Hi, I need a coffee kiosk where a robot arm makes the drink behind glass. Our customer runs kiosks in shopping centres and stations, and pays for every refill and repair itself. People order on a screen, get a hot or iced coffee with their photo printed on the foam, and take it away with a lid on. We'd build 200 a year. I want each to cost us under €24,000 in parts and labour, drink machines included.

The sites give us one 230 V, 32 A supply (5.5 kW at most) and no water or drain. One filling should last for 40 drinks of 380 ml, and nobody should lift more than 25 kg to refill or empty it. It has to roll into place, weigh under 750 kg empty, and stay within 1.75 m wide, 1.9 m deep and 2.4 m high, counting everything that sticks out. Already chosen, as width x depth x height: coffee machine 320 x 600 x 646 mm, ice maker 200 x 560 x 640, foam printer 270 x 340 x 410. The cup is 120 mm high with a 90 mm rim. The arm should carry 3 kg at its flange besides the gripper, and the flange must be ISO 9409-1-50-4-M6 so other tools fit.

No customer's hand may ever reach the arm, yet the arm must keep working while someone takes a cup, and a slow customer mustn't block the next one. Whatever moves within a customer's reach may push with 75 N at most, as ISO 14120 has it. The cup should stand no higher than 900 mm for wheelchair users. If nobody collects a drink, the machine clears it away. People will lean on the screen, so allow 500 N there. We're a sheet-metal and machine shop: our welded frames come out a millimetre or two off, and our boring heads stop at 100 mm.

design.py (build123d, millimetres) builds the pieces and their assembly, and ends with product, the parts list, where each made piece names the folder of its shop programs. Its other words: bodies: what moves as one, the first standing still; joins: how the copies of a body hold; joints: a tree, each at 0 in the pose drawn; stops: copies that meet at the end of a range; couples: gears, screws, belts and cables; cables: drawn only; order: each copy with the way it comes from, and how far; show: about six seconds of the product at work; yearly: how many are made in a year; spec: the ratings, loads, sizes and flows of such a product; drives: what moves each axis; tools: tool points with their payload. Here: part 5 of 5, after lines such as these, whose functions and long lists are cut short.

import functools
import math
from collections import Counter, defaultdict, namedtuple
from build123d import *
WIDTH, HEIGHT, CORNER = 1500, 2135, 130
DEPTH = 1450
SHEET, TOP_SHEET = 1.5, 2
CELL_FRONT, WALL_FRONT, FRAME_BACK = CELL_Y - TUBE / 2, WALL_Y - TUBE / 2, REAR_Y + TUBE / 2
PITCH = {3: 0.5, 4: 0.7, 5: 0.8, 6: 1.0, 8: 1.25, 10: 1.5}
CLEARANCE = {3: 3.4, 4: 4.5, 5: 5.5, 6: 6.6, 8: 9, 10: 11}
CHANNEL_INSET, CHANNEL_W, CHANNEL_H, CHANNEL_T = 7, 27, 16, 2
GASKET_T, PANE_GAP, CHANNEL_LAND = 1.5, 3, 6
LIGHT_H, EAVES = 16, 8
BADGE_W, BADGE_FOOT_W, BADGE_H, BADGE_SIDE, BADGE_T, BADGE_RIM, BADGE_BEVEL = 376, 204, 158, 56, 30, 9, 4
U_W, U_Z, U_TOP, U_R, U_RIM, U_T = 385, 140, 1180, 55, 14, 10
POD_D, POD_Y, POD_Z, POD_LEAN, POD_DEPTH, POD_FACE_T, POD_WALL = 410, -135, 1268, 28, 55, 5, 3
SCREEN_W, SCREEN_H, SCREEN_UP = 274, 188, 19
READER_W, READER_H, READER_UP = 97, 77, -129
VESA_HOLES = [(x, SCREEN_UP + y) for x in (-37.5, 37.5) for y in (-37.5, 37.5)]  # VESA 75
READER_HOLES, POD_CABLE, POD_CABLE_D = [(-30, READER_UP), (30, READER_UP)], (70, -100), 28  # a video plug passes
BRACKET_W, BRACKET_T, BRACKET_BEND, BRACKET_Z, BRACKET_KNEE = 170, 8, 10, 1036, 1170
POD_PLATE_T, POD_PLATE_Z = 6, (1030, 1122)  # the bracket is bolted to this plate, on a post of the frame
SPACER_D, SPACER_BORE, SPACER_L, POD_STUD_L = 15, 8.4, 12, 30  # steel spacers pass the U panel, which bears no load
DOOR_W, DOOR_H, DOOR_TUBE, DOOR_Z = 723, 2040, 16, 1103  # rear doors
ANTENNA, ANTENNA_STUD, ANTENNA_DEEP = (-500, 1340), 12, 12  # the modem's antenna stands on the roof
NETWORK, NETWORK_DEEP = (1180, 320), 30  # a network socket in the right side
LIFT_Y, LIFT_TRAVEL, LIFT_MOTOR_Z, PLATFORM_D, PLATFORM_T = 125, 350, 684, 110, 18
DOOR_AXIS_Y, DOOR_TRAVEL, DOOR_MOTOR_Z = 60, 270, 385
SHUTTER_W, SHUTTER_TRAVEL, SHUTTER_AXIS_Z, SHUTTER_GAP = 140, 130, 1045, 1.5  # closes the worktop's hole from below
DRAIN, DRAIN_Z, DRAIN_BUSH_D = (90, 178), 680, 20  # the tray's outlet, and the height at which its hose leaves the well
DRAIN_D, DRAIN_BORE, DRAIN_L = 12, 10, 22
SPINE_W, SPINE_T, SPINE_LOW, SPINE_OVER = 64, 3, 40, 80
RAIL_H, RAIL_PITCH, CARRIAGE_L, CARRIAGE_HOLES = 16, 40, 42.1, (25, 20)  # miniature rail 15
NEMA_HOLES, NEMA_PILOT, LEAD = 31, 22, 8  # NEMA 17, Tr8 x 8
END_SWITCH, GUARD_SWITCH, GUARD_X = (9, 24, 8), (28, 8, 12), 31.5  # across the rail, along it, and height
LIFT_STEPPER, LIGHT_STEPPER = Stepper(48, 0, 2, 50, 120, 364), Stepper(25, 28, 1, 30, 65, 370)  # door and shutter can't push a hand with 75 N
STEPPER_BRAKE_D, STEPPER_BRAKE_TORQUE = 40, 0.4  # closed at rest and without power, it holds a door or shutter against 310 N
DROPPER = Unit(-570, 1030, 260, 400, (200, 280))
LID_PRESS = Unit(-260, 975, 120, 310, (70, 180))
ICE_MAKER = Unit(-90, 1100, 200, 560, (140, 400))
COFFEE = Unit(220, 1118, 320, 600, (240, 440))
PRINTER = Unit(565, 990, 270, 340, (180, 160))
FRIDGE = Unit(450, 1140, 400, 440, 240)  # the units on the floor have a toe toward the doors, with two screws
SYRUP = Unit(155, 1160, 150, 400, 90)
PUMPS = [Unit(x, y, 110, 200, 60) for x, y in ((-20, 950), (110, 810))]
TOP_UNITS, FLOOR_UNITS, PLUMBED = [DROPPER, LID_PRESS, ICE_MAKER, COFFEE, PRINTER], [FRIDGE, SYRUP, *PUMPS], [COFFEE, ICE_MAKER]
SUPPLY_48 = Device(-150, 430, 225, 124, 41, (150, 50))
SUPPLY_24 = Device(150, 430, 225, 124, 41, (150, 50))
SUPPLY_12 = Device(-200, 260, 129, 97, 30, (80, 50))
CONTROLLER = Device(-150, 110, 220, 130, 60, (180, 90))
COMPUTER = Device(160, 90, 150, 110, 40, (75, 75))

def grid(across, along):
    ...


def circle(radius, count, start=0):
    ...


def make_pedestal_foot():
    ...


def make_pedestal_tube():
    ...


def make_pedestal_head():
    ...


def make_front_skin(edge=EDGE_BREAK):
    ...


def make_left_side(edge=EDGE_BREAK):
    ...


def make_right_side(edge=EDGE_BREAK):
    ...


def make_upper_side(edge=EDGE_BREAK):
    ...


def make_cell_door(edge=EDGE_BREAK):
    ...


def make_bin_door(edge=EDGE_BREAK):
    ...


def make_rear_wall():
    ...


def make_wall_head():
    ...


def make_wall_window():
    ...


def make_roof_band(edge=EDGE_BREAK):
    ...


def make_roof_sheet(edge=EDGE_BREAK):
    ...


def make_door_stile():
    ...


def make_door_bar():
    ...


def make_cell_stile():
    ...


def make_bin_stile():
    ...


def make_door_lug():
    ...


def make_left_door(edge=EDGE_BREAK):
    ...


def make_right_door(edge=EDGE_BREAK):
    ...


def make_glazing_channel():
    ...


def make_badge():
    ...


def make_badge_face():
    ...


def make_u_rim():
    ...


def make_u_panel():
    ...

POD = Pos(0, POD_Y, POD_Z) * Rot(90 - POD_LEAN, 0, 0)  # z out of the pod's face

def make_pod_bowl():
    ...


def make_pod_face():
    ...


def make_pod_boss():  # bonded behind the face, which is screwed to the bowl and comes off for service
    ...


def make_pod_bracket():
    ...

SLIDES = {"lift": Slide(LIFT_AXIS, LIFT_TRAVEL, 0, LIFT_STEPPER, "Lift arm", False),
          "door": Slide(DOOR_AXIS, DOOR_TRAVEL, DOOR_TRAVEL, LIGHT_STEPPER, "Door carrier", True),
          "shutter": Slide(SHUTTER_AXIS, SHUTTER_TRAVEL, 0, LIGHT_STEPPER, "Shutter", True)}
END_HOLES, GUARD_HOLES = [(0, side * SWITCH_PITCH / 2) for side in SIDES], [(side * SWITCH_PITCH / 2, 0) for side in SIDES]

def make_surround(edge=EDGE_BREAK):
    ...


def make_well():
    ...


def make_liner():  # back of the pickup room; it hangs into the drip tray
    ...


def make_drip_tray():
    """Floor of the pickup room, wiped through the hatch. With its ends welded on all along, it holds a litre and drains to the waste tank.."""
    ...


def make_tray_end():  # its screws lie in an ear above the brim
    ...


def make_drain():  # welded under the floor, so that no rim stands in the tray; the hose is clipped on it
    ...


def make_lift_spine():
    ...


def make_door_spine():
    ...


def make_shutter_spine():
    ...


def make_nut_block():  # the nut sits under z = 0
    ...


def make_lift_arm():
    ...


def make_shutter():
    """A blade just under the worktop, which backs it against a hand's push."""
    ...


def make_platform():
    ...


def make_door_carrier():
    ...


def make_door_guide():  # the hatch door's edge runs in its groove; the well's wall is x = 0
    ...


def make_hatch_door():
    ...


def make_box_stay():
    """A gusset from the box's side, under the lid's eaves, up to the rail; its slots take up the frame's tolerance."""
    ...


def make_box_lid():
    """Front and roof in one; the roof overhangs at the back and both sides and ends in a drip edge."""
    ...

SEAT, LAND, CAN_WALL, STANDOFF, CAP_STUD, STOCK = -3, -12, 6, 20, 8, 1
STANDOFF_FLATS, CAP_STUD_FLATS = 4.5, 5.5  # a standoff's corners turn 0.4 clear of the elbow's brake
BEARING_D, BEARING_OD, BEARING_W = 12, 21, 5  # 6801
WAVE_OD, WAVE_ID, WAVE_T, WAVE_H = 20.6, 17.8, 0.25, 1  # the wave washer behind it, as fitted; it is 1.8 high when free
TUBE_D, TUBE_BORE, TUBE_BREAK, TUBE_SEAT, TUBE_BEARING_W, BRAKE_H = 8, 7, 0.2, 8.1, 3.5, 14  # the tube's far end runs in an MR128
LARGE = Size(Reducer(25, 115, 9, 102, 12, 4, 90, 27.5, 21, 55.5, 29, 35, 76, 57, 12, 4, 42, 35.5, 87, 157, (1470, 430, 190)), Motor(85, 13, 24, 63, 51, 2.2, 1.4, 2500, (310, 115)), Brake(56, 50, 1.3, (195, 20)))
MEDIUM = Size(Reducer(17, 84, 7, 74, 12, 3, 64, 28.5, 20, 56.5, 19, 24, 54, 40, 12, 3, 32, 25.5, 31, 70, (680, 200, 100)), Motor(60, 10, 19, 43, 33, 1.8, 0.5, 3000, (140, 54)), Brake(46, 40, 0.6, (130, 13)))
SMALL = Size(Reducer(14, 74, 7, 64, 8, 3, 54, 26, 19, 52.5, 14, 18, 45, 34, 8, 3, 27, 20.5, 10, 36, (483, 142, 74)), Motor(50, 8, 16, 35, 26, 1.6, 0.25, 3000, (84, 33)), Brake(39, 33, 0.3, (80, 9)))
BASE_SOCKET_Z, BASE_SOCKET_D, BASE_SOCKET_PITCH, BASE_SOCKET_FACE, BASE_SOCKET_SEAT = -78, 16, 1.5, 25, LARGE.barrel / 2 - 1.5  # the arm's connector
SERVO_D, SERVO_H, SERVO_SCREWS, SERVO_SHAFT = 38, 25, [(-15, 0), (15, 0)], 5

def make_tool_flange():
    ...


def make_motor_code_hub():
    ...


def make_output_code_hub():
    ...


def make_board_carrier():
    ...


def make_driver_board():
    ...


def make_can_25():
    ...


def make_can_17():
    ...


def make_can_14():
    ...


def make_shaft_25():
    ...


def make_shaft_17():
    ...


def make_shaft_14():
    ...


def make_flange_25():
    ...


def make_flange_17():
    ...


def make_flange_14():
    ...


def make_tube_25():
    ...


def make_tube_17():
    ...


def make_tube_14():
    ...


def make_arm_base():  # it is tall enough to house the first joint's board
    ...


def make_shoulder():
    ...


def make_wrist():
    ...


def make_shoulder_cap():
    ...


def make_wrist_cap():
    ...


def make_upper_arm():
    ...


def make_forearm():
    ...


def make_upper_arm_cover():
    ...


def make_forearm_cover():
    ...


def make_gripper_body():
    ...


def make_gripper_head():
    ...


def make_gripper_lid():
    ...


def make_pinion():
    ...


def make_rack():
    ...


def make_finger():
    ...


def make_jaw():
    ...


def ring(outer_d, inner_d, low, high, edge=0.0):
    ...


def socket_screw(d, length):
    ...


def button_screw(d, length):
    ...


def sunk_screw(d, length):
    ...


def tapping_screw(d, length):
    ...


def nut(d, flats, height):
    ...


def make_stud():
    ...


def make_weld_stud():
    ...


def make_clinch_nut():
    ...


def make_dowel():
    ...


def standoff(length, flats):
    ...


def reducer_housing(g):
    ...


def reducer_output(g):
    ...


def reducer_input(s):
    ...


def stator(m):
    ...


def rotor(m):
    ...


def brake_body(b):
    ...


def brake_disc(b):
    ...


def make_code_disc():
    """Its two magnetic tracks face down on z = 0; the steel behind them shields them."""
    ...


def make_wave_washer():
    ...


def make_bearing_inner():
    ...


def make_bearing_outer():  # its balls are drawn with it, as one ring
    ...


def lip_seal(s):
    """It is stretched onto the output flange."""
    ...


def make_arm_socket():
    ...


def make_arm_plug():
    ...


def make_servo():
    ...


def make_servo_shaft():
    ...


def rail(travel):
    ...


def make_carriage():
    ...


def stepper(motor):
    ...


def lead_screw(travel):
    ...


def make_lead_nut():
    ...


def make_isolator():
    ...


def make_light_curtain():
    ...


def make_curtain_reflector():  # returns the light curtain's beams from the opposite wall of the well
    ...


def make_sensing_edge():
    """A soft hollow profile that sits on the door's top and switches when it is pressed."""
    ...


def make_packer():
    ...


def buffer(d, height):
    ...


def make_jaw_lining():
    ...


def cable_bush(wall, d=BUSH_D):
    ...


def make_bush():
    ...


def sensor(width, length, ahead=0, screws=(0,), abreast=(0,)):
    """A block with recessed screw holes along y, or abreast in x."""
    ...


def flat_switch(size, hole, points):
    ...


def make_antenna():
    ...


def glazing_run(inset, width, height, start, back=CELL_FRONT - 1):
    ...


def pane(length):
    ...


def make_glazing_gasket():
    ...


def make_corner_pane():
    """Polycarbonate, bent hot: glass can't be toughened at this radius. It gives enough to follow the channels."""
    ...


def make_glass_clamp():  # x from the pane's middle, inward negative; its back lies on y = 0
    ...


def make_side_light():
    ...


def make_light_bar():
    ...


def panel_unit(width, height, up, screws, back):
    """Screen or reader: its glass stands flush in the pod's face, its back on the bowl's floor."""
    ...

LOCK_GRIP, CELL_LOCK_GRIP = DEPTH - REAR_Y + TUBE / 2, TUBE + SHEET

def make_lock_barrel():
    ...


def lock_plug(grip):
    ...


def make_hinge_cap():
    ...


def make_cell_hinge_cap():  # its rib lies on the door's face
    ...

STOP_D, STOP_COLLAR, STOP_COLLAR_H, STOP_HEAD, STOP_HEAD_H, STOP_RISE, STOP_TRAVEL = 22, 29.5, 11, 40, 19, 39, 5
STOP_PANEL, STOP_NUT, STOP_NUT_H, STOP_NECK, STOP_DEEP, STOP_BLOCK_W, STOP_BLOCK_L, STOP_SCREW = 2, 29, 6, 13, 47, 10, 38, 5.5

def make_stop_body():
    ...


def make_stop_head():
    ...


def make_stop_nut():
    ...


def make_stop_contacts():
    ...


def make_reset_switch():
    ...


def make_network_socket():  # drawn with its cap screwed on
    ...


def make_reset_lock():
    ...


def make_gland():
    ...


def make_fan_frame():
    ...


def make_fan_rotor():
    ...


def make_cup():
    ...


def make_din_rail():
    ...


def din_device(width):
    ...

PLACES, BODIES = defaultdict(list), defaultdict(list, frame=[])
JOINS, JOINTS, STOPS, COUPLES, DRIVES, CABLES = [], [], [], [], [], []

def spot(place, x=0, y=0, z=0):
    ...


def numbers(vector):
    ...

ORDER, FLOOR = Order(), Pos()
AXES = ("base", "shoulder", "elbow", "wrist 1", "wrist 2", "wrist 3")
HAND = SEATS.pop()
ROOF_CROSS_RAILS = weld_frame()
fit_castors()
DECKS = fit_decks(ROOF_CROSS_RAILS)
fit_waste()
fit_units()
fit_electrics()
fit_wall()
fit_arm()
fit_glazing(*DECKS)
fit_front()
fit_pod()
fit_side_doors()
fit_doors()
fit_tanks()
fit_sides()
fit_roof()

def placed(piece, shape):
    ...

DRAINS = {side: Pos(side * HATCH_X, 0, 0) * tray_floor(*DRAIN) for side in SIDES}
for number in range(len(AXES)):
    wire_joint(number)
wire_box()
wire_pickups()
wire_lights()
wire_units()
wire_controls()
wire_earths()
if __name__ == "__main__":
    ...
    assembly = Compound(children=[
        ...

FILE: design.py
        *placed("Screw M3x6", socket_screw(3, 6)),  # Screw M3x6
        *placed("DIN rail", make_din_rail()),  # DIN rail
        *placed("Isolator", make_isolator()),  # Isolator
        *placed("Leakage breaker", din_device(36)),  # Leakage breaker
        *placed("Branch breaker", din_device(18)),  # Branch breaker
        *placed("Terminal block", din_device(90)),  # Terminal block
        *placed("Safety relay", din_device(45)),  # Safety relay
        *placed("Contactor", din_device(45)),  # Contactor
        *placed("Lift relay", din_device(18)),  # Lift relay
        *placed("Fuse terminal", din_device(6)),  # Fuse terminal
        *placed("Box stay", make_box_stay()),  # Box stay
        *placed("Mains gland", make_gland()),  # Mains gland
        *placed("Gland nut", nut(25, 30, 5)),  # Gland nut
        *placed("Box lid", make_box_lid()),  # Box lid
        *placed("Rear wall", make_rear_wall()),  # Rear wall
        *placed("Wall window", make_wall_window()),  # Wall window
        *placed("Wall head", make_wall_head()),  # Wall head
        *placed("Pedestal foot", make_pedestal_foot()),  # Pedestal foot
        *placed("Pedestal tube", make_pedestal_tube()),  # Pedestal tube
        *placed("Pedestal head", make_pedestal_head()),  # Pedestal head
        *placed("Dowel", make_dowel()),  # Dowel
        *placed("Screw M10x25", socket_screw(10, 25)),  # Screw M10x25
        *placed("Arm base", make_arm_base()),  # Arm base
        *placed("Arm socket", make_arm_socket()),  # Arm socket
        *placed("Arm plug", make_arm_plug()),  # Arm plug
        *placed("Reducer 25", reducer_housing(LARGE.gear)),  # Reducer 25
        *placed("Reducer output 25", reducer_output(LARGE.gear)),  # Reducer output 25
        *placed("Reducer input 25", reducer_input(LARGE)),  # Reducer input 25
        *placed("Rotor shaft 25", make_shaft_25()),  # Rotor shaft 25
        *placed("Screw M3x20", socket_screw(3, 20)),  # Screw M3x20
        *placed("Screw M3x25", socket_screw(3, 25)),  # Screw M3x25
        *placed("Rotor 25", rotor(LARGE.motor)),  # Rotor 25
        *placed("Bearing inner ring", make_bearing_inner()),  # Bearing inner ring
        *placed("Bearing outer ring", make_bearing_outer()),  # Bearing outer ring

        *placed("Motor can 25", make_can_25()),  # Motor can 25
        *placed("Wave washer", make_wave_washer()),  # Wave washer
        *placed("Stator 25", stator(LARGE.motor)),  # Stator 25
        *placed("Brake 56", brake_body(LARGE.brake)),  # Brake 56
        *placed("Brake 56 disc", brake_disc(LARGE.brake)),  # Brake 56 disc
        *placed("Board carrier", make_board_carrier()),  # Board carrier
        *placed("Button screw M3x20", button_screw(3, 20)),  # Button screw M3x20
        *placed("Motor code hub", make_motor_code_hub()),  # Motor code hub
        *placed("Code disc", make_code_disc()),  # Code disc
        *placed("Tube bearing inner ring", ring(9.4, TUBE_D, 0, TUBE_BEARING_W, 0.2)),  # Tube bearing inner ring
        *placed("Tube bearing outer ring", ring(BEARING_D, 9.5, 0, TUBE_BEARING_W, 0.2)),  # Tube bearing outer ring
        *placed("Screw M4x20", socket_screw(4, 20)),  # Screw M4x20
        *placed("Screw M3x18", socket_screw(3, 18)),  # Screw M3x18
        *placed("Lip seal 25", lip_seal(LARGE)),  # Lip seal 25
        *placed("Output flange 25", make_flange_25()),  # Output flange 25
        *placed("Cable tube 25", make_tube_25()),  # Cable tube 25
        *placed("Screw M4x12", socket_screw(4, 12)),  # Screw M4x12
        *placed("Driver board", make_driver_board()),  # Driver board
        *placed("Output code hub", make_output_code_hub()),  # Output code hub
        *placed("Shoulder", make_shoulder()),  # Shoulder
        *placed("Shoulder cap", make_shoulder_cap()),  # Shoulder cap
        *placed("Screw M3x10", socket_screw(3, 10)),  # Screw M3x10
        *placed("Countersunk screw M4x12", sunk_screw(4, 12)),  # Countersunk screw M4x12
        *placed("Upper arm", make_upper_arm()),  # Upper arm
        *placed("Reducer 17", reducer_housing(MEDIUM.gear)),  # Reducer 17
        *placed("Reducer output 17", reducer_output(MEDIUM.gear)),  # Reducer output 17
        *placed("Reducer input 17", reducer_input(MEDIUM)),  # Reducer input 17
        *placed("Rotor shaft 17", make_shaft_17()),  # Rotor shaft 17
        *placed("Rotor 17", rotor(MEDIUM.motor)),  # Rotor 17
        *placed("Motor can 17", make_can_17()),  # Motor can 17
        *placed("Stator 17", stator(MEDIUM.motor)),  # Stator 17
        *placed("Brake 46", brake_body(MEDIUM.brake)),  # Brake 46
        *placed("Brake 46 disc", brake_disc(MEDIUM.brake)),  # Brake 46 disc
        *placed("Button screw M3x18", button_screw(3, 18)),  # Button screw M3x18
        *placed("Lip seal 17", lip_seal(MEDIUM)),  # Lip seal 17
        *placed("Output flange 17", make_flange_17()),  # Output flange 17
        *placed("Cable tube 17", make_tube_17()),  # Cable tube 17
        *placed("Screw M3x12", socket_screw(3, 12)),  # Screw M3x12
        *placed("Standoff", standoff(STANDOFF, STANDOFF_FLATS)),  # Standoff
        *placed("Cap stud", standoff(CAP_STUD, CAP_STUD_FLATS)),  # Cap stud
        *placed("Upper arm cover", make_upper_arm_cover()),  # Upper arm cover
        *placed("Screw M4x10", socket_screw(4, 10)),  # Screw M4x10
        *placed("Forearm", make_forearm()),  # Forearm
        *placed("Reducer 14", reducer_housing(SMALL.gear)),  # Reducer 14
        *placed("Reducer output 14", reducer_output(SMALL.gear)),  # Reducer output 14
        *placed("Reducer input 14", reducer_input(SMALL)),  # Reducer input 14
        *placed("Rotor shaft 14", make_shaft_14()),  # Rotor shaft 14
        *placed("Rotor 14", rotor(SMALL.motor)),  # Rotor 14
        *placed("Motor can 14", make_can_14()),  # Motor can 14
        *placed("Stator 14", stator(SMALL.motor)),  # Stator 14
        *placed("Brake 39", brake_body(SMALL.brake)),  # Brake 39
        *placed("Brake 39 disc", brake_disc(SMALL.brake)),  # Brake 39 disc
        *placed("Lip seal 14", lip_seal(SMALL)),  # Lip seal 14
        *placed("Output flange 14", make_flange_14()),  # Output flange 14
        *placed("Cable tube 14", make_tube_14()),  # Cable tube 14
        *placed("Forearm cover", make_forearm_cover()),  # Forearm cover
        *placed("Tapping screw 4.2x16", tapping_screw(4.2, 16)),  # Tapping screw 4.2x16
        *placed("Wrist", make_wrist()),  # Wrist
        *placed("Wrist cap", make_wrist_cap()),  # Wrist cap
        *placed("Tool flange", make_tool_flange()),  # Tool flange
        *placed("Gripper body", make_gripper_body()),  # Gripper body
        *placed("Screw M6x12", socket_screw(6, 12)),  # Screw M6x12
        *placed("Gripper head", make_gripper_head()),  # Gripper head
        *placed("Gripper servo", make_servo()),  # Gripper servo
        *placed("Gripper servo shaft", make_servo_shaft()),  # Gripper servo shaft
        *placed("Pinion", make_pinion()),  # Pinion
        *placed("Rack", make_rack()),  # Rack
        *placed("Gripper lid", make_gripper_lid()),  # Gripper lid
        *placed("Finger", make_finger()),  # Finger
        *placed("Jaw", make_jaw()),  # Jaw
        *placed("Jaw lining", make_jaw_lining()),  # Jaw lining
        *placed("Button screw M3x16", button_screw(3, 16)),  # Button screw M3x16
        *placed("Screw M8x20", socket_screw(8, 20)),  # Screw M8x20
        *placed("Glazing channel", make_glazing_channel()),  # Glazing channel
        *placed("Glazing gasket", make_glazing_gasket()),  # Glazing gasket
        *placed("Side pane", pane(CELL_FRONT - CORNER - 2 * PANE_GAP)),  # Side pane
        *placed("Front pane", pane(WIDTH - 2 * CORNER - 2 * PANE_GAP)),  # Front pane
        *placed("Corner pane", make_corner_pane()),  # Corner pane
        *placed("Glass clamp", make_glass_clamp()),  # Glass clamp
        *placed("Side light", make_side_light()),  # Side light
        *placed("Ring light", ring(166, PLATFORM_D + 6, 0, 22, 2)),  # Ring light
        *placed("Packer", make_packer()),  # Packer
        *placed("Waist light", glazing_run(CHANNEL_INSET - 10, 10, LIGHT_H, U_W / 2 + 1)),  # Waist light
        *placed("Roof light", glazing_run(-EAVES, EAVES + CHANNEL_INSET, LIGHT_H, BADGE_W / 2 + 1)),  # Roof light
        *placed("Front skin", make_front_skin()),  # Front skin
        *placed("U rim", make_u_rim()),  # U rim
        *placed("U panel", make_u_panel()),  # U panel
        *placed("Light bar", make_light_bar()),  # Light bar
        *placed("Pod bowl", make_pod_bowl()),  # Pod bowl
        *placed("Reader", panel_unit(READER_W, READER_H, READER_UP, READER_HOLES, (80, 50))),  # Reader
        *placed("Button screw M4x10", button_screw(4, 10)),  # Button screw M4x10
        *placed("Touchscreen", panel_unit(SCREEN_W, SCREEN_H, SCREEN_UP, VESA_HOLES, (180, 130))),  # Touchscreen
        *placed("Pod bracket", make_pod_bracket()),  # Pod bracket
        *placed("Button screw M4x12", button_screw(4, 12)),  # Button screw M4x12
        *placed("Pod face", make_pod_face()),  # Pod face
        *placed("Pod boss", make_pod_boss()),  # Pod boss
        *placed("Button screw M4x16", button_screw(4, 16)),  # Button screw M4x16
        *placed("Weld stud", make_weld_stud()),  # Weld stud
        *placed("Pod spacer", ring(SPACER_D, SPACER_BORE, 0, SPACER_L)),  # Pod spacer
        *placed("Locking nut M6", nut(6, 10, 7)),  # Locking nut M6
        *placed("Well", make_well()),  # Well
        *placed("Drain bush", cable_bush(SHEET, DRAIN_BUSH_D)),  # Drain bush
        *placed("Clinch nut", make_clinch_nut()),  # Clinch nut
        *placed("Lift spine", make_lift_spine()),  # Lift spine
        *placed("Lift rail", rail(LIFT_TRAVEL)),  # Lift rail
        *placed("Carriage", make_carriage()),  # Carriage
        *placed("Screw M3x8", socket_screw(3, 8)),  # Screw M3x8
        *placed("End switch", flat_switch(END_SWITCH, CLEARANCE[3], END_HOLES)),  # End switch
        *placed("Guard switch", flat_switch(GUARD_SWITCH, CLEARANCE[3], GUARD_HOLES)),  # Guard switch
        *placed("Button screw M3x12", button_screw(3, 12)),  # Button screw M3x12
        *placed("Nut block", make_nut_block()),  # Nut block
        *placed("Screw bush", make_bush()),  # Screw bush
        *placed("Lift motor", stepper(LIFT_STEPPER)),  # Lift motor
        *placed("Lift lead screw", lead_screw(LIFT_TRAVEL)),  # Lift lead screw
        *placed("Lift nut", make_lead_nut()),  # Lift nut
        *placed("Button screw M3x6", button_screw(3, 6)),  # Button screw M3x6
        *placed("Lift arm", make_lift_arm()),  # Lift arm
        *placed("Screw M3x35", socket_screw(3, 35)),  # Screw M3x35
        *placed("Screw M5x8", socket_screw(5, 8)),  # Screw M5x8
        *placed("Door spine", make_door_spine()),  # Door spine
        *placed("Door rail", rail(DOOR_TRAVEL)),  # Door rail
        *placed("Door motor", stepper(LIGHT_STEPPER)),  # Door motor
        *placed("Door lead screw", lead_screw(DOOR_TRAVEL)),  # Door lead screw
        *placed("Door nut", make_lead_nut()),  # Door nut
        *placed("Door carrier", make_door_carrier()),  # Door carrier
        *placed("Shutter spine", make_shutter_spine()),  # Shutter spine
        *placed("Shutter rail", rail(SHUTTER_TRAVEL)),  # Shutter rail
        *placed("Shutter motor", stepper(LIGHT_STEPPER)),  # Shutter motor
        *placed("Shutter lead screw", lead_screw(SHUTTER_TRAVEL)),  # Shutter lead screw
        *placed("Shutter nut", make_lead_nut()),  # Shutter nut
        *placed("Shutter", make_shutter()),  # Shutter
        *placed("Well liner", make_liner()),  # Well liner
        *placed("Drip tray", make_drip_tray()),  # Drip tray
        *placed("Tray end", make_tray_end()),  # Tray end
        *placed("Drain", make_drain()),  # Drain
        *placed("Lift buffer", buffer(20, 22)),  # Lift buffer
        *placed("Door guide", make_door_guide()),  # Door guide
        *placed("Light curtain", make_light_curtain()),  # Light curtain
        *placed("Curtain reflector", make_curtain_reflector()),  # Curtain reflector
        *placed("Platform", make_platform()),  # Platform
        *placed("Cup sensor", sensor(14, 30, -9)),  # Cup sensor
        *placed("Hatch door", make_hatch_door()),  # Hatch door
        *placed("Sensing edge", make_sensing_edge()),  # Sensing edge
        *placed("Button screw M3x8", button_screw(3, 8)),  # Button screw M3x8
        *placed("Hatch surround", make_surround()),  # Hatch surround
        *placed("Clinch stud", make_stud()),  # Clinch stud
        *placed("Nut M4", nut(4, 7, 3.2)),  # Nut M4
        *placed("Cup", make_cup()),  # Cup
        *placed("Pod bush", cable_bush(POD_PLATE_T + SHEET + SPACER_L + BRACKET_T, POD_CABLE_D)),  # Pod bush
        *placed("Cell door", make_cell_door()),  # Cell door
        *placed("Cell stile", make_cell_stile()),  # Cell stile
        *placed("Cell hinge cap", make_cell_hinge_cap()),  # Cell hinge cap
        *placed("Cell lock barrel", make_lock_barrel()),  # Cell lock barrel
        *placed("Cell lock nut", nut(19, 22, 3)),  # Cell lock nut
        *placed("Cell lock cam", lock_plug(CELL_LOCK_GRIP)),  # Cell lock cam
        *placed("Bin door", make_bin_door()),  # Bin door
        *placed("Bin stile", make_bin_stile()),  # Bin stile
        *placed("Left door", make_left_door()),  # Left door
        *placed("Door stile", make_door_stile()),  # Door stile
        *placed("Door bar", make_door_bar()),  # Door bar
        *placed("Hinge cap", make_hinge_cap()),  # Hinge cap
        *placed("Door lug", make_door_lug()),  # Door lug
        *placed("Door buffer", buffer(10, DEPTH - SHEET - DOOR_TUBE - FRAME_BACK)),  # Door buffer
        *placed("Lock barrel", make_lock_barrel()),  # Lock barrel
        *placed("Lock nut", nut(19, 22, 3)),  # Lock nut
        *placed("Lock cam", lock_plug(LOCK_GRIP)),  # Lock cam
        *placed("Right door", make_right_door()),  # Right door
        *placed("Left side", make_left_side()),  # Left side
        *placed("Upper side", make_upper_side()),  # Upper side
        *placed("Right side", make_right_side()),  # Right side
        *placed("Stop button", make_stop_body()),  # Stop button
        *placed("Stop button head", make_stop_head()),  # Stop button head
        *placed("Stop button nut", make_stop_nut()),  # Stop button nut
        *placed("Stop button contacts", make_stop_contacts()),  # Stop button contacts
        *placed("Reset switch", make_reset_switch()),  # Reset switch
        *placed("Reset switch lock", make_reset_lock()),  # Reset switch lock
        *placed("Reset switch nut", make_stop_nut()),  # Reset switch nut
        *placed("Network socket", make_network_socket()),  # Network socket
        *placed("Network socket nut", make_stop_nut()),  # Network socket nut
        *placed("Roof sheet", make_roof_sheet()),  # Roof sheet
        *placed("Roof band", make_roof_band()),  # Roof band
        *placed("Badge", make_badge()),  # Badge
        *placed("Badge face", make_badge_face()),  # Badge face
        *placed("Fan", make_fan_frame()),  # Fan
        *placed("Fan rotor", make_fan_rotor()),  # Fan rotor
        *placed("Antenna", make_antenna()),  # Antenna
        *placed("Antenna nut", nut(ANTENNA_STUD, 17, 5)),  # Antenna nut
    ])

CHARCOAL, WHITE, STAINLESS, CYAN = "#262d33 paint", "#eef3f4 paint", "stainless steel", "#25e0f5 plastic"
STEEL, SHEET_STEEL, SHEET_304, ALLOY, CAST_ALLOY = "mild steel S235", "steel DC01", "stainless steel 304", "aluminium 6061-T6", "aluminium A356"


def made(names, material, finish):
    return {name: {"folder": name.lower().replace(" ", "_"), "material": material, "finish": finish} for name in names}


def sized(piece):
    return [f"{piece} {s.name}" for s in (LARGE, MEDIUM, SMALL)]


def thread(d, start, end, male=False, pitch=None):
    return {"male": male, "d": d, "pitch": pitch or PITCH[d], "from": numbers(start), "to": numbers(end)}


def taps(d, points, start, end):
    return [thread(d, (x, y, start), (x, y, end)) for x, y in points]


def bought(name, material, finish, grams, threads=None):
    return {"bought": name, "material": material, "finish": finish, "grams": grams, **({"threads": threads} if threads else {})}


def drink_unit(name, unit, finish, kg):
    return bought(name, "stainless steel 304", finish, 1000 * kg, unit in TOP_UNITS and taps(6, grid(*unit.feet), 0, 12))


def box_device(name, d, grams):
    return bought(name, "aluminium", "aluminium", grams, taps(4, grid(*d.holes), 0, 6))


def joint_parts(s):
    g, m, b, n = s.gear, s.motor, s.brake, s.name
    gear = f"strain wave reducer, high-torque hollow unit {n}, 100 to 1, {g.rated} N m, bore {g.bore}"
    motor = f"frameless torque motor {m.od} x {m.stack}, bore {m.bore}, {m.torque} N m, {m.rpm} rpm, 48 V"
    brake = f"spring-applied brake {b.torque} N m, 24 V, bore {BEARING_D}, {b.od} x {BRAKE_H}"
    return {f"Reducer {n}": bought(gear, "alloy steel", "grey steel", g.grams[0]),
            f"Reducer output {n}": bought(gear, "bearing steel", "bright steel", g.grams[1], taps(g.om, circle(g.opcd / 2, g.on), g.outz, g.outz - 1.5 * g.om)),
            f"Reducer input {n}": bought(gear, "alloy steel", "bright steel", g.grams[2], taps(3, circle(g.ipcd / 2, 6), s.input, s.input + 4.5)),
            f"Stator {n}": bought(motor, "laminated silicon steel and copper", "copper", m.grams[0]),
            f"Rotor {n}": bought(motor, "steel ring with neodymium magnets", "nickel", m.grams[1]),
            f"Brake {b.od}": bought(brake, STEEL, "zinc steel", b.grams[0]),
            f"Brake {b.od} disc": bought(brake, "steel hub with linings", "blackened steel", b.grams[1]),
            f"Lip seal {n}": bought(f"axial lip seal {s.spigot} x {s.barrel - 2} x 2.5", "rubber NBR", "black rubber", 3)}  # drawn as squeezed to 2


def lock_parts(kind, grip):
    lock = f"cam lock 19 x 18, long shaft, grip {grip:g}"
    return {kind + " barrel": bought(lock, "zinc", "chrome", 21, [thread(19, (0, 0, 0), (0, 0, 18), True, 1)]), kind + " cam": bought(lock, "zinc", "zinc steel", round(30 + grip / 2)),
            kind + " nut": bought(lock, STEEL, "zinc steel", 3, [thread(19, (0, 0, 0), (0, 0, 3), False, 1)])}


def hexagon_standoff(length, flats, grams):
    return bought(f"hexagon standoff M3 x {length}, male and female, {flats} across flats", "brass", "nickel", grams, [thread(3, (0, 0, 0), (0, 0, -5), True), *taps(3, [(0, 0)], length, length - 6)])


def slide_parts(word):
    kind, travel, size = word.title(), SLIDES[word].travel, SLIDES[word].stepper
    motor = f"lead screw stepper motor 17 x {size.length}, Tr8 x 8, {travel + SPINE_OVER + 3} long, 24 V {size.amps} A" + f", with spring-applied brake {STEPPER_BRAKE_TORQUE} N m, 4 W" * bool(size.brake)
    return {kind + " rail": bought(GUIDE, "bearing steel", "ground steel", round(1.06 * (travel + 50))),
            kind + " motor": bought(motor, "laminated steel", "black paint", size.grams, taps(3, grid(NEMA_HOLES, NEMA_HOLES), 0, -4.5)),
            kind + " lead screw": bought(motor, SHEET_304, "rolled steel", round(0.33 * (travel + 90))),
            kind + " nut": bought(motor, "brass", "brass", 14)}


STANDARDS = {"Screw": "ISO4762", "Button screw": "ISO7380", "Countersunk screw": "ISO10642", "Tapping screw": "TAPPING", "Bolt": "ISO4017", "Nut": "ISO4032", "Locking nut": "ISO10511"}
GUIDE, CASTOR, HINGE = "profile rail and carriage miniature 15, standard, 4.61 kN", "low twin-wheel swivel castor 65 with brake, plate 80 x 80, 250 kg", "weld-on lift-off hinge 12 x 80"
STOP, RESET = "emergency stop button 22 mm, 40 mm head, twist release, 2 NC", "panel key switch 22 mm, spring return, 1 NO"
CONNECTOR, TUBE_BEARING = "circular connector M16, 2 x 12 A and a signal pair, 63 V: panel socket and cable plug", "ball bearing MR128 ZZ, 8 x 12 x 3.5"
SERVO, FAN = "geared servo motor 48 V 10 W, 0.6 N m, with encoder and driver, CAN with 120 ohm terminator", "axial fan 120 x 120 x 25, 24 V 4 W, 135 m3/h"
AERIAL, COUPLER = "4G puck antenna 50, M12 stud, with coaxial lead", "RJ45 panel coupler 22 mm, with screw cap"
PIECES = {
    **made(["Post", "Wall post", "Cell post", "Corner post", "Base rail", "Roof rail", "Cross rail", "Short rail", "Bay rail", "Castor pad", "Arm pad"], STEEL, "#15191d paint"),
    **made(["Stay rail", "Foot rail", "Tie rail", "Pod post", "Pod plate"], STEEL, "#15191d paint"),
    **made(["Door stile", "Door bar", "Door lug", "Cell stile", "Bin stile"], STEEL, CHARCOAL),
    **made(["Pedestal foot", "Pedestal tube", "Pedestal head"], STEEL, WHITE),
    **made(["Front skin", "Left side", "Right side", "Upper side", "Cell door", "Bin door", "Left door", "Right door", "Roof band", "Roof sheet", "Hatch surround"], SHEET_STEEL, CHARCOAL),
    **made(["Rear wall", "Wall head", "Ceiling"], SHEET_STEEL, "#5d6d78 paint"),
    **made(["Pod bracket"], STEEL, "black paint"),
    **made(["Floor pan", "Worktop", "Well", "Well liner", "Drip tray", "Lift spine", "Door spine", "Shutter spine", "Shutter", "Lift arm", "Door carrier", "Gripper lid", "Board carrier", *sized("Cable tube")], SHEET_304, STAINLESS),
    **made(["Tray end", "Drain", "Chute flange", "Cup chute", "Grounds chute"], SHEET_304, STAINLESS),
    **made(["Corner pane"], "PC", "clear"),
    **made(["Electrical box", "Box lid", "Box stay"], "galvanised steel DX51D", "zinc steel"),
    **made(["Glazing channel"], "aluminium 6063-T6", "black paint"),
    **made(["Badge", "Pod bowl", "Pod boss"], "ABS", "#14181b plastic"),
    **made(["Badge face", "Pod face", "U panel", "Hatch door"], "acrylic", "#07090b plastic"),
    **made(["U rim"], "acrylic", "#eefcff plastic"),
    **made(["Wall window"], "acrylic", "#8c9ca6 plastic"),
    **made(["Platform", "Door guide"], "acetal (POM)", "#4a555c plastic"),
    **made(["Nut block", "Tool flange", "Gripper head", "Motor code hub", "Output code hub", *sized("Motor can"), *sized("Output flange")], ALLOY, "aluminium"),
    **made(["Finger", "Jaw"], ALLOY, "#55626a anodised aluminium"),
    **made(["Arm base", "Gripper body"], ALLOY, WHITE),
    **made(["Shoulder", "Upper arm", "Forearm", "Wrist"], CAST_ALLOY, WHITE),
    **made(["Shoulder cap", "Wrist cap", "Upper arm cover"], "ABS", "#eef3f4 plastic"),
    **made(["Forearm cover"], "ABS", "#7fc4dc plastic"),
    **made([*sized("Rotor shaft"), "Rack", "Pinion"], "steel C45", "blackened steel"),
    **made(["Driver board", "Machine board"], "FR4", "green"),
    **{name: {"bought": f"{STANDARDS[kind]} {size}"} for name in PLACES for kind, _, size in [name.rpartition(" ")] if kind in STANDARDS and size[-1].isdigit()},
    "Clinch stud": {"bought": "STUD M4x10"}, "Earth stud": {"bought": "STUD M4x10"}, "Clinch nut": {"bought": "CLINCH M5"}, "Clinch standoff": {"bought": "STANDOFF M3x8"}, "Dowel": {"bought": "ISO2338 6x12"},
    "Bearing inner ring": {"bought": "BEARING 6801"}, "Bearing outer ring": {"bought": "BEARING 6801"},
    **joint_parts(LARGE), **joint_parts(MEDIUM), **joint_parts(SMALL), **slide_parts("lift"), **slide_parts("door"), **slide_parts("shutter"),
    "Standoff": hexagon_standoff(STANDOFF, STANDOFF_FLATS, 2.9), "Cap stud": hexagon_standoff(CAP_STUD, CAP_STUD_FLATS, 1.5),
    "Earthing screw 4.2x9.5": bought("earthing screw ST4.2 x 9.5, with teeth under the head", "hardened steel", "zinc steel", 1.6, [thread(4.2, (0, 0, 0), (0, 0, -9.5), True, -1.4)]),
    "Wave washer": {**bought(f"wave spring washer for bearing 6801, {WAVE_OD} x {WAVE_ID} x {WAVE_T}, 20 N", "spring steel", "bright steel", 0.2), "flexible": True},
    "Tube bearing inner ring": bought(TUBE_BEARING, "bearing steel", "bright steel", 0.4), "Tube bearing outer ring": bought(TUBE_BEARING, "bearing steel", "bright steel", 0.6),
    "Arm socket": bought(CONNECTOR, "brass", "nickel", 14, [thread(BASE_SOCKET_D, (0, 0, 0), (0, 0, -8), True, BASE_SOCKET_PITCH)]), "Arm plug": bought(CONNECTOR, "zinc", "nickel", 40),
    "Code disc": bought("magnetic nonius code disc 30 x 15 x 2, 32 and 31 pole pairs, steel back", "steel with rubber-bonded ferrite", "dark grey plastic", 6),
    "Gripper servo": bought(SERVO, "aluminium", "black paint", 105, taps(3, SERVO_SCREWS, 0, -5)),
    "Gripper servo shaft": bought(SERVO, "alloy steel", "bright steel", 7),
    "Carriage": bought(GUIDE, "bearing steel", "ground steel", 59, [thread(3, (x, -RAIL_H, z), (x, 4 - RAIL_H, z)) for x, z in grid(*CARRIAGE_HOLES)]),
    "Earth lug": bought("earth lug M4 with teeth, for 6 mm2", "copper", "tin", 1.5),
    "Rail bush": bought("snap-in cable bush 16 x 40", "TPE", "black rubber", 3), "Pod bush": bought("snap-in cable bush 28 x 28", "TPE", "black rubber", 5),
    "Riser bush": bought("snap-in cable bush 40 x 2", "TPE", "black rubber", 3), "Hose bush": bought("snap-in cable bush 60 x 2", "TPE", "black rubber", 4),
    "Drain bush": bought("snap-in cable bush 20 x 1.5", "TPE", "black rubber", 1),
    "Weld stud": bought("weld stud M6 x 30, ISO 13918 PT, steel 4.8, copper plated", STEEL, "copper plated steel", 5.46, [thread(6, (0, 0, 2), (0, 0, POD_STUD_L), True)]),
    "Pod spacer": bought(f"round steel spacer {SPACER_D} x {SPACER_BORE} x {SPACER_L}", STEEL, "blackened steel", 11),
    "Waste bin": bought("waste bin 40 L, 500 x 250 x 400, watertight", "PP", "dark grey plastic", 1450),
    "Bin stop": bought("self-adhesive rubber buffer 20 x 12", "rubber EPDM", "black rubber", 4),
    "Bin switch": bought("inductive safety switch 24 V, short, 4 mm range, two channels", "PBT", "yellow plastic", 25),
    "Antenna": bought(AERIAL, "ASA", "black plastic", 45, [thread(ANTENNA_STUD, (0, 0, 0), (0, 0, -ANTENNA_DEEP), True, 1)]),
    "Antenna nut": bought(AERIAL, "brass", "nickel", 6, [thread(ANTENNA_STUD, (0, 0, 0), (0, 0, 5), False, 1)]),
    "Network socket": bought(COUPLER, "PA6", "black plastic", 20, [thread(STOP_D, (0, 0, -NETWORK_DEEP), (0, 0, -0.5), True, 1.5)]),
    "Network socket nut": bought(COUPLER, "PA6", "grey plastic", 4, [thread(STOP_D, (0, 0, -STOP_PANEL - STOP_NUT_H), (0, 0, -STOP_PANEL), False, 1.5)]),
    "Packer": bought("horseshoe glazing packer 50 x 24, 1 to 5 thick as the gap needs", "PP", "black plastic", 3),
    "Sensing edge": bought("miniature safety edge 10 x 12, self-adhesive, 254 long, switches at 10 N", "rubber EPDM", "black rubber", 22),
    "Mains grommet": bought("edge grommet strip for 1.5 sheet, 400 long", "TPE", "black rubber", 6), "Riser grommet": bought("edge grommet strip for 1.5 sheet, 260 long", "TPE", "black rubber", 4),
    "Lift buffer": bought("self-adhesive rubber buffer 20 x 22", "rubber EPDM", "black rubber", 7),
    "Door buffer": bought("self-adhesive rubber buffer 10 x 3", "rubber EPDM", "black rubber", 0.3),  # drawn as the lock squeezes it, to 2.5
    "Jaw lining": bought("self-adhesive grip pad 1.5, food grade", "rubber EPDM", "black rubber", 1.7),
    "Light curtain": bought("reflex light curtain 24 V, 250 long, self-testing", "PBT", "black plastic", 60),
    "Curtain reflector": bought("self-adhesive retro-reflective tape 25 x 0.5, 250 long", "acrylic", "white plastic", 4),
    "Screw bush": bought("flanged plain bush 8 x 10 x 5", "acetal (POM)", "white plastic", 0.3),
    "End switch": bought("inductive end switch 24 V, flat, 2.5 mm range", "PBT", "orange plastic", 6),  # senses the carriage across 1.5
    "Guard switch": bought("inductive safety switch 24 V, flat, 2.5 mm range, two channels", "PBT", "yellow plastic", 8),
    "Cup sensor": bought("reflex light sensor 24 V", "PBT", "black plastic", 12),
    "Leak sensor": bought("water leak sensor 24 V", "PBT", "blue plastic", 12),
    "Door switch": bought("inductive safety switch 24 V, 4 mm range, two channels", "PBT", "black plastic", 60),
    "Castor plate": bought(CASTOR, STEEL, "blackened steel", 420), "Castor fork": bought(CASTOR, "cast steel", "black paint", 560), "Castor wheels": bought(CASTOR, "PA6 with TPU tread", "black plastic", 260),
    "Front pane": bought("toughened glass 8 mm, cut to size", "glass", "clear", 23700),
    "Side pane": bought("toughened glass 8 mm, cut to size, narrow", "glass", "clear", 6450),
    "Glazing gasket": bought("glazing U-gasket for 8 mm glass, cut to length", "rubber EPDM", "black rubber", 170),  # its lips are drawn as squeezed from 1.8 to 1.5
    "Glass clamp": bought("glass clamp for 8 mm, flat back", "zinc", "chrome", 130),
    "Waist light": bought("silicone LED strip 10 x 16, 24 V 10 W, cyan", "silicone", CYAN, 170),
    "Roof light": bought("silicone LED strip 16 x 16, 24 V 10 W, cyan", "silicone", CYAN, 270),
    "Side light": bought("silicone LED strip 10 x 9, 24 V 4 W, cyan", "silicone", CYAN, 50),
    "Ring light": bought("LED ring light 166 x 116, 24 V 4 W, cyan", "acrylic", CYAN, 180),
    "Light bar": bought("LED bar 900, 24 V 9 W, white", "aluminium", "white plastic", 110),
    "Cell light": bought("LED batten 1180, 24 V 18 W, white", "aluminium", "white plastic", 450),
    "Touchscreen": bought("open-frame touchscreen 13 inch, 12 V 10 W, VESA 75", "glass and steel", "#e6eef8 plastic", 1300, taps(4, VESA_HOLES, POD_WALL - POD_DEPTH, POD_WALL - POD_DEPTH + 8)),
    "Reader": bought("code and card reader 12 V 3 W", "ABS", "#a9bcc4 plastic", 220, taps(4, READER_HOLES, POD_WALL - POD_DEPTH, POD_WALL - POD_DEPTH + 8)),
    "Hinge pin": bought(HINGE, STEEL, "#15191d paint", 40), "Hinge cap": bought(HINGE, STEEL, CHARCOAL, 28),
    "Cell hinge pin": bought(HINGE + ", with a welding rib", STEEL, "#15191d paint", 40), "Cell hinge cap": bought(HINGE + ", with a welding rib", STEEL, CHARCOAL, 46),
    **lock_parts("Lock", LOCK_GRIP), **lock_parts("Cell lock", CELL_LOCK_GRIP),
    "Stop button": bought(STOP, "PA6", "yellow plastic", 14, [thread(STOP_D, (0, 0, -STOP_NECK), (0, 0, -0.5), True, 1.5)]), "Stop button head": bought(STOP, "PA6", "red plastic", 14),
    "Stop button nut": bought(STOP, "PA6", "grey plastic", 4, [thread(STOP_D, (0, 0, -STOP_PANEL - STOP_NUT_H), (0, 0, -STOP_PANEL), False, 1.5)]),
    "Stop button contacts": bought(STOP, "PA6", "grey plastic", 28),
    "Reset switch": bought(RESET, "PA6", "black plastic", 30, [thread(STOP_D, (0, 0, -STOP_DEEP), (0, 0, -0.5), True, 1.5)]), "Reset switch lock": bought(RESET, "zinc", "chrome", 24),
    "Reset switch nut": bought(RESET, "PA6", "grey plastic", 4, [thread(STOP_D, (0, 0, -STOP_PANEL - STOP_NUT_H), (0, 0, -STOP_PANEL), False, 1.5)]),
    "Mains gland": bought("cable gland M25 with cord grip", "PA6", "grey plastic", 16, [thread(25, (0, 0, 0), (0, 0, -9), True, 1.5)]),
    "Gland nut": bought("gland nut M25", "PA6", "grey plastic", 3, [thread(25, (0, 0, 0), (0, 0, 5), False, 1.5)]),
    "Fan": bought(FAN, "PBT-GF30", "black plastic", 102), "Fan rotor": bought(FAN, "PBT-GF30", "dark grey plastic", 70),
    "Cup dropper": drink_unit("cup dropper with four tubes, 180 cups, 24 V 30 W", DROPPER, "#9aa7ae paint", 14),
    "Lid press": drink_unit("lid feeder and press, 150 lids, 24 V 40 W", LID_PRESS, "#4c5a63 paint", 10),
    "Ice maker": drink_unit("ice maker and dispenser 230 V 400 W, 80 kg a day, with thermostat and cut-out", ICE_MAKER, "#4c5a63 paint", 38),
    "Coffee machine": drink_unit("bean-to-cup coffee machine with milk frother and grounds outlet, 230 V 2900 W, with thermostat and thermal fuse", COFFEE, "#39454d paint", 60),
    "Foam printer": drink_unit("coffee foam printer 230 V 200 W", PRINTER, "#6f808a paint", 10),
    "Refrigerator": drink_unit("milk refrigerator 40 L, 230 V 90 W, with thermostat and cut-out", FRIDGE, STAINLESS, 22),
    "Syrup unit": drink_unit("syrup unit with four bottles and peristaltic pumps, 24 V 40 W", SYRUP, "white plastic", 8),
    "Pump": drink_unit("diaphragm water pump 24 V 40 W, 3 bar", PUMPS[0], "black paint", 2),
    "Tank": bought("water tank 20 L with handle, level sensor and quick couplings", "HDPE", "white plastic", 1330),
    "Cup": {**bought("paper cup 380 ml", "card", "#c89060 paint", 11), "prop": True},
    "Supply 48 V": box_device("enclosed power supply 48 V 600 W, 12.5 A, with fan, 225 x 124 x 41", SUPPLY_48, 950),
    "Supply 24 V": box_device("enclosed power supply 24 V 600 W, 25 A, with fan, 225 x 124 x 41", SUPPLY_24, 950),
    "Supply 12 V": box_device("enclosed power supply 12 V 100 W, 8.5 A, 129 x 97 x 30", SUPPLY_12, 340),
    "Arm controller": box_device("six-axis motion controller with CAN, 120 ohm terminator and brake chopper, 48 V 20 A", CONTROLLER, 1400),
    "Order computer": box_device("fanless computer with 4G modem, antenna socket and network port, 12 V 30 W", COMPUTER, 800),
    "DIN rail": bought("top-hat rail 35 x 7.5, 540 long", "galvanised steel DX51D", "zinc steel", 185),
    "Isolator": bought("lockable rotary mains switch 230 V 40 A, two poles, extended knob, rail clip", "PA6", "red plastic", 170),
    "Leakage breaker": bought("earth-leakage circuit breaker 230 V 32 A 30 mA, rail clip", "PA6", "light grey plastic", 220),
    "Branch breaker": bought("circuit breaker (fuse) 230 V 16 A, rail clip", "PA6", "light grey plastic", 110),
    "Terminal block": bought("terminal block with earth bar, 41 A, rail clip", "PA6", "grey plastic", 240),
    "Safety relay": bought("configurable safety relay 24 V, 28 inputs, 6 outputs, manual reset and contactor feedback, rail clip", "PA6", "yellow plastic", 280),
    "Lift relay": bought("force-guided relay module, 24 V coil, 2 x 6 A in series, with mirror contact, rail clip", "PA6", "yellow plastic", 90),
    "Fuse terminal": bought("two-level terminal with a 5 x 20 fuse, 24 V 2 A slow, and a through path for 0 V, rail clip", "PA6", "grey plastic", 30),
    "Contactor": bought("contactor, 24 V coil, 4 x 25 A, 230 V AC or 48 V DC, with mirror contact, rail clip", "PA6", "dark grey plastic", 330),
}

# Taught places of the arm: base, shoulder, elbow and wrist 2, in degrees from the pose as drawn. The jaws hold the cup 85 above its base.
TAUGHT = {"ready": (5, -40, 0, 95), "before dropper": (6.6, -117, -81.8, 146.6), "dropper": (-9.5, -116.2, -78, 117.5),
          "tuck left": (-5, -65, 5, 50), "tuck right": (-85, -60, 45, -20), "before coffee": (-127.2, -70.4, 40.5, 17.8), "coffee": (-104.2, -77.1, 20.7, 40.8),
          "before printer": (-151.4, -89.2, -15.5, 8.6), "printer": (-135.5, -108.2, -55.2, 24.5), "swing back": (-60, -70, 30, 230),
          "before lid": (9.6, -72.5, 29.1, 164.6), "lid": (-16.6, -82, 5.8, 128.4), "over lift": (80, -57.9, 31.5, 115), "lift": (80, -83, 29.2, 115),
          "discard": (-154.4, -84.8, 7.7, 8.6)}  # an uncollected drink is lifted back, and let go over the cup chute
LEVEL, JAWS_OPEN, JAWS_HOLD = -95, {"gripper": 85}, {"gripper": 24}


def go(place, seconds, others=None):
    """Wrist 1 follows shoulder and elbow, so that the cup is upright at every place and between them."""
    base, shoulder, elbow, wrist = TAUGHT[place]
    return {"move": {**dict(zip(AXES, (base, shoulder, elbow, round(LEVEL - shoulder + elbow, 1), wrist, 180))), **(others or {})}, "seconds": seconds}


SHOW = [go("ready", 0.4, JAWS_OPEN), go("before dropper", 0.4), go("dropper", 0.25), go("dropper", 0.1, JAWS_HOLD), go("before dropper", 0.2),
        go("tuck left", 0.3), go("tuck right", 0.3), go("before coffee", 0.2), go("coffee", 0.25), go("before coffee", 0.2),
        go("before printer", 0.2), go("printer", 0.25), go("before printer", 0.2), go("swing back", 0.6), go("before lid", 0.3),
        go("lid", 0.25, {"left shutter": SHUTTER_TRAVEL}), go("before lid", 0.2), go("over lift", 0.5, {"left lift": LIFT_TRAVEL}),
        go("lift", 0.2), go("lift", 0.1, JAWS_OPEN), go("over lift", 0.5, {"left lift": 0}), {"move": {"left shutter": 0}, "seconds": 0.25},
        {"move": {"left door": -DOOR_TRAVEL, "right door": -DOOR_TRAVEL}, "seconds": 0.6}]

product = {
    "name": "Robot coffee kiosk",
    "yearly": 200,
    "pieces": PIECES,
    "bodies": dict(BODIES),
    "joins": JOINS,
    "joints": JOINTS,
    "stops": STOPS,
    "couples": COUPLES,
    "drives": DRIVES,
    # The 3 kg are counted on top of the gripper's 1.1; a full cup weighs 0.45.
    "tools": [{"on": "Tool flange-1", "at": numbers(HAND.position), "payload_kg": 3}],
    # 230 V 32 A: gland, isolator, leakage breaker, then three 16 A branches: coffee machine; ice maker; refrigerator, printer and supplies.
    # 48 V 12.5 A: supply, both contactors, arm controller (limits to 8.5 A), the base's connector, then the bus (red, black, and the grey CAN pair)
    #   through the six hollow shafts, from driver board to driver board, and on to the gripper's servo. Each board drives its motor (red, yellow
    #   and blue leads), pulls in its brake (two black leads) at 48 V and holds it at half duty, and reads both code discs, which are absolute.
    #   The CAN pair is terminated at its two ends, in the controller and in the servo.
    # 24 V 25 A, to the machine board, whose rails are fused. Always on, 5 A: logic, sensors (0.5 A fuse), 2 groups of lights and the fans.
    #   By both contactors, 3 A: the drivers of 2 doors and 2 shutters, and their 4 brakes, each opened by its own output only while its motor runs.
    #   By both contactors and a lift relay, 2 A each: the 2 lift drivers. By both contactors, 8 A: 2 pumps, cup dropper, lid press and syrup unit, each
    #   with its own 3 A fuse and socket. The board reads 12 end switches, 2 cup sensors, 2 light curtains, 2 sensing edges, the leak sensor, the tank
    #   levels and the safety relay's state; RS-485 goes to the drink units. A pressed edge or a broken curtain reopens its hatch door.
    #   By a 2 A fuse terminal: the safety relay, with its switches and the coils of contactors and lift relays.
    # 12 V 8.5 A: order computer, touchscreen and reader. Payments go by the roof's antenna, or by the network socket.
    # Stop (yellow): the safety relay opens on the button, on any rear, cell or bin door, and when neither door nor shutter of a pickup is shut.
    #   Two contactors in series then cut arm, steppers, pumps and 24 V units, the brakes fall in, and a third cuts coffee machine and printer.
    #   It watches their mirror contacts, and closes again only by the reset key. Refrigerator, ice maker and lights stay on.
    #   It also drops a lift's relay whenever that hatch door is not shut, so no lift has power while a hand can reach it.
    # Earth (green): box, floor pan, worktop, front skin, both lower sides and both rear doors. The pan's bare screws bond the frame; ceiling, wall,
    #   wall head, upper sides and roof have two earthing screws each. Cell and bin doors carry nothing electric, and are bonded by their bare hinge pins.
    # The leads' plugs and the ties along the looms are not drawn
    "cables": CABLES,
    "order": ORDER,
    "show": SHOW,
    "spec": {"size": [WIDTH + 2 * EAVES, None, HEIGHT], "grams": 650000, "volts": 230, "watts": 5500,
             "loads": [{"on": "Pod bracket-1", "newtons": 500, "way": [0, 0, -1], "at": numbers(spot(POD, 0, -POD_D / 2, -POD_FACE_T))}],  # someone leans on the pod's rim
             "flows": [{"of": "water", "bar": 0, "in": numbers(spot(drain)), "out": numbers(spot(drain, z=2 - DRAIN_L)), "bore": 8} for drain in DRAINS.values()]},
}
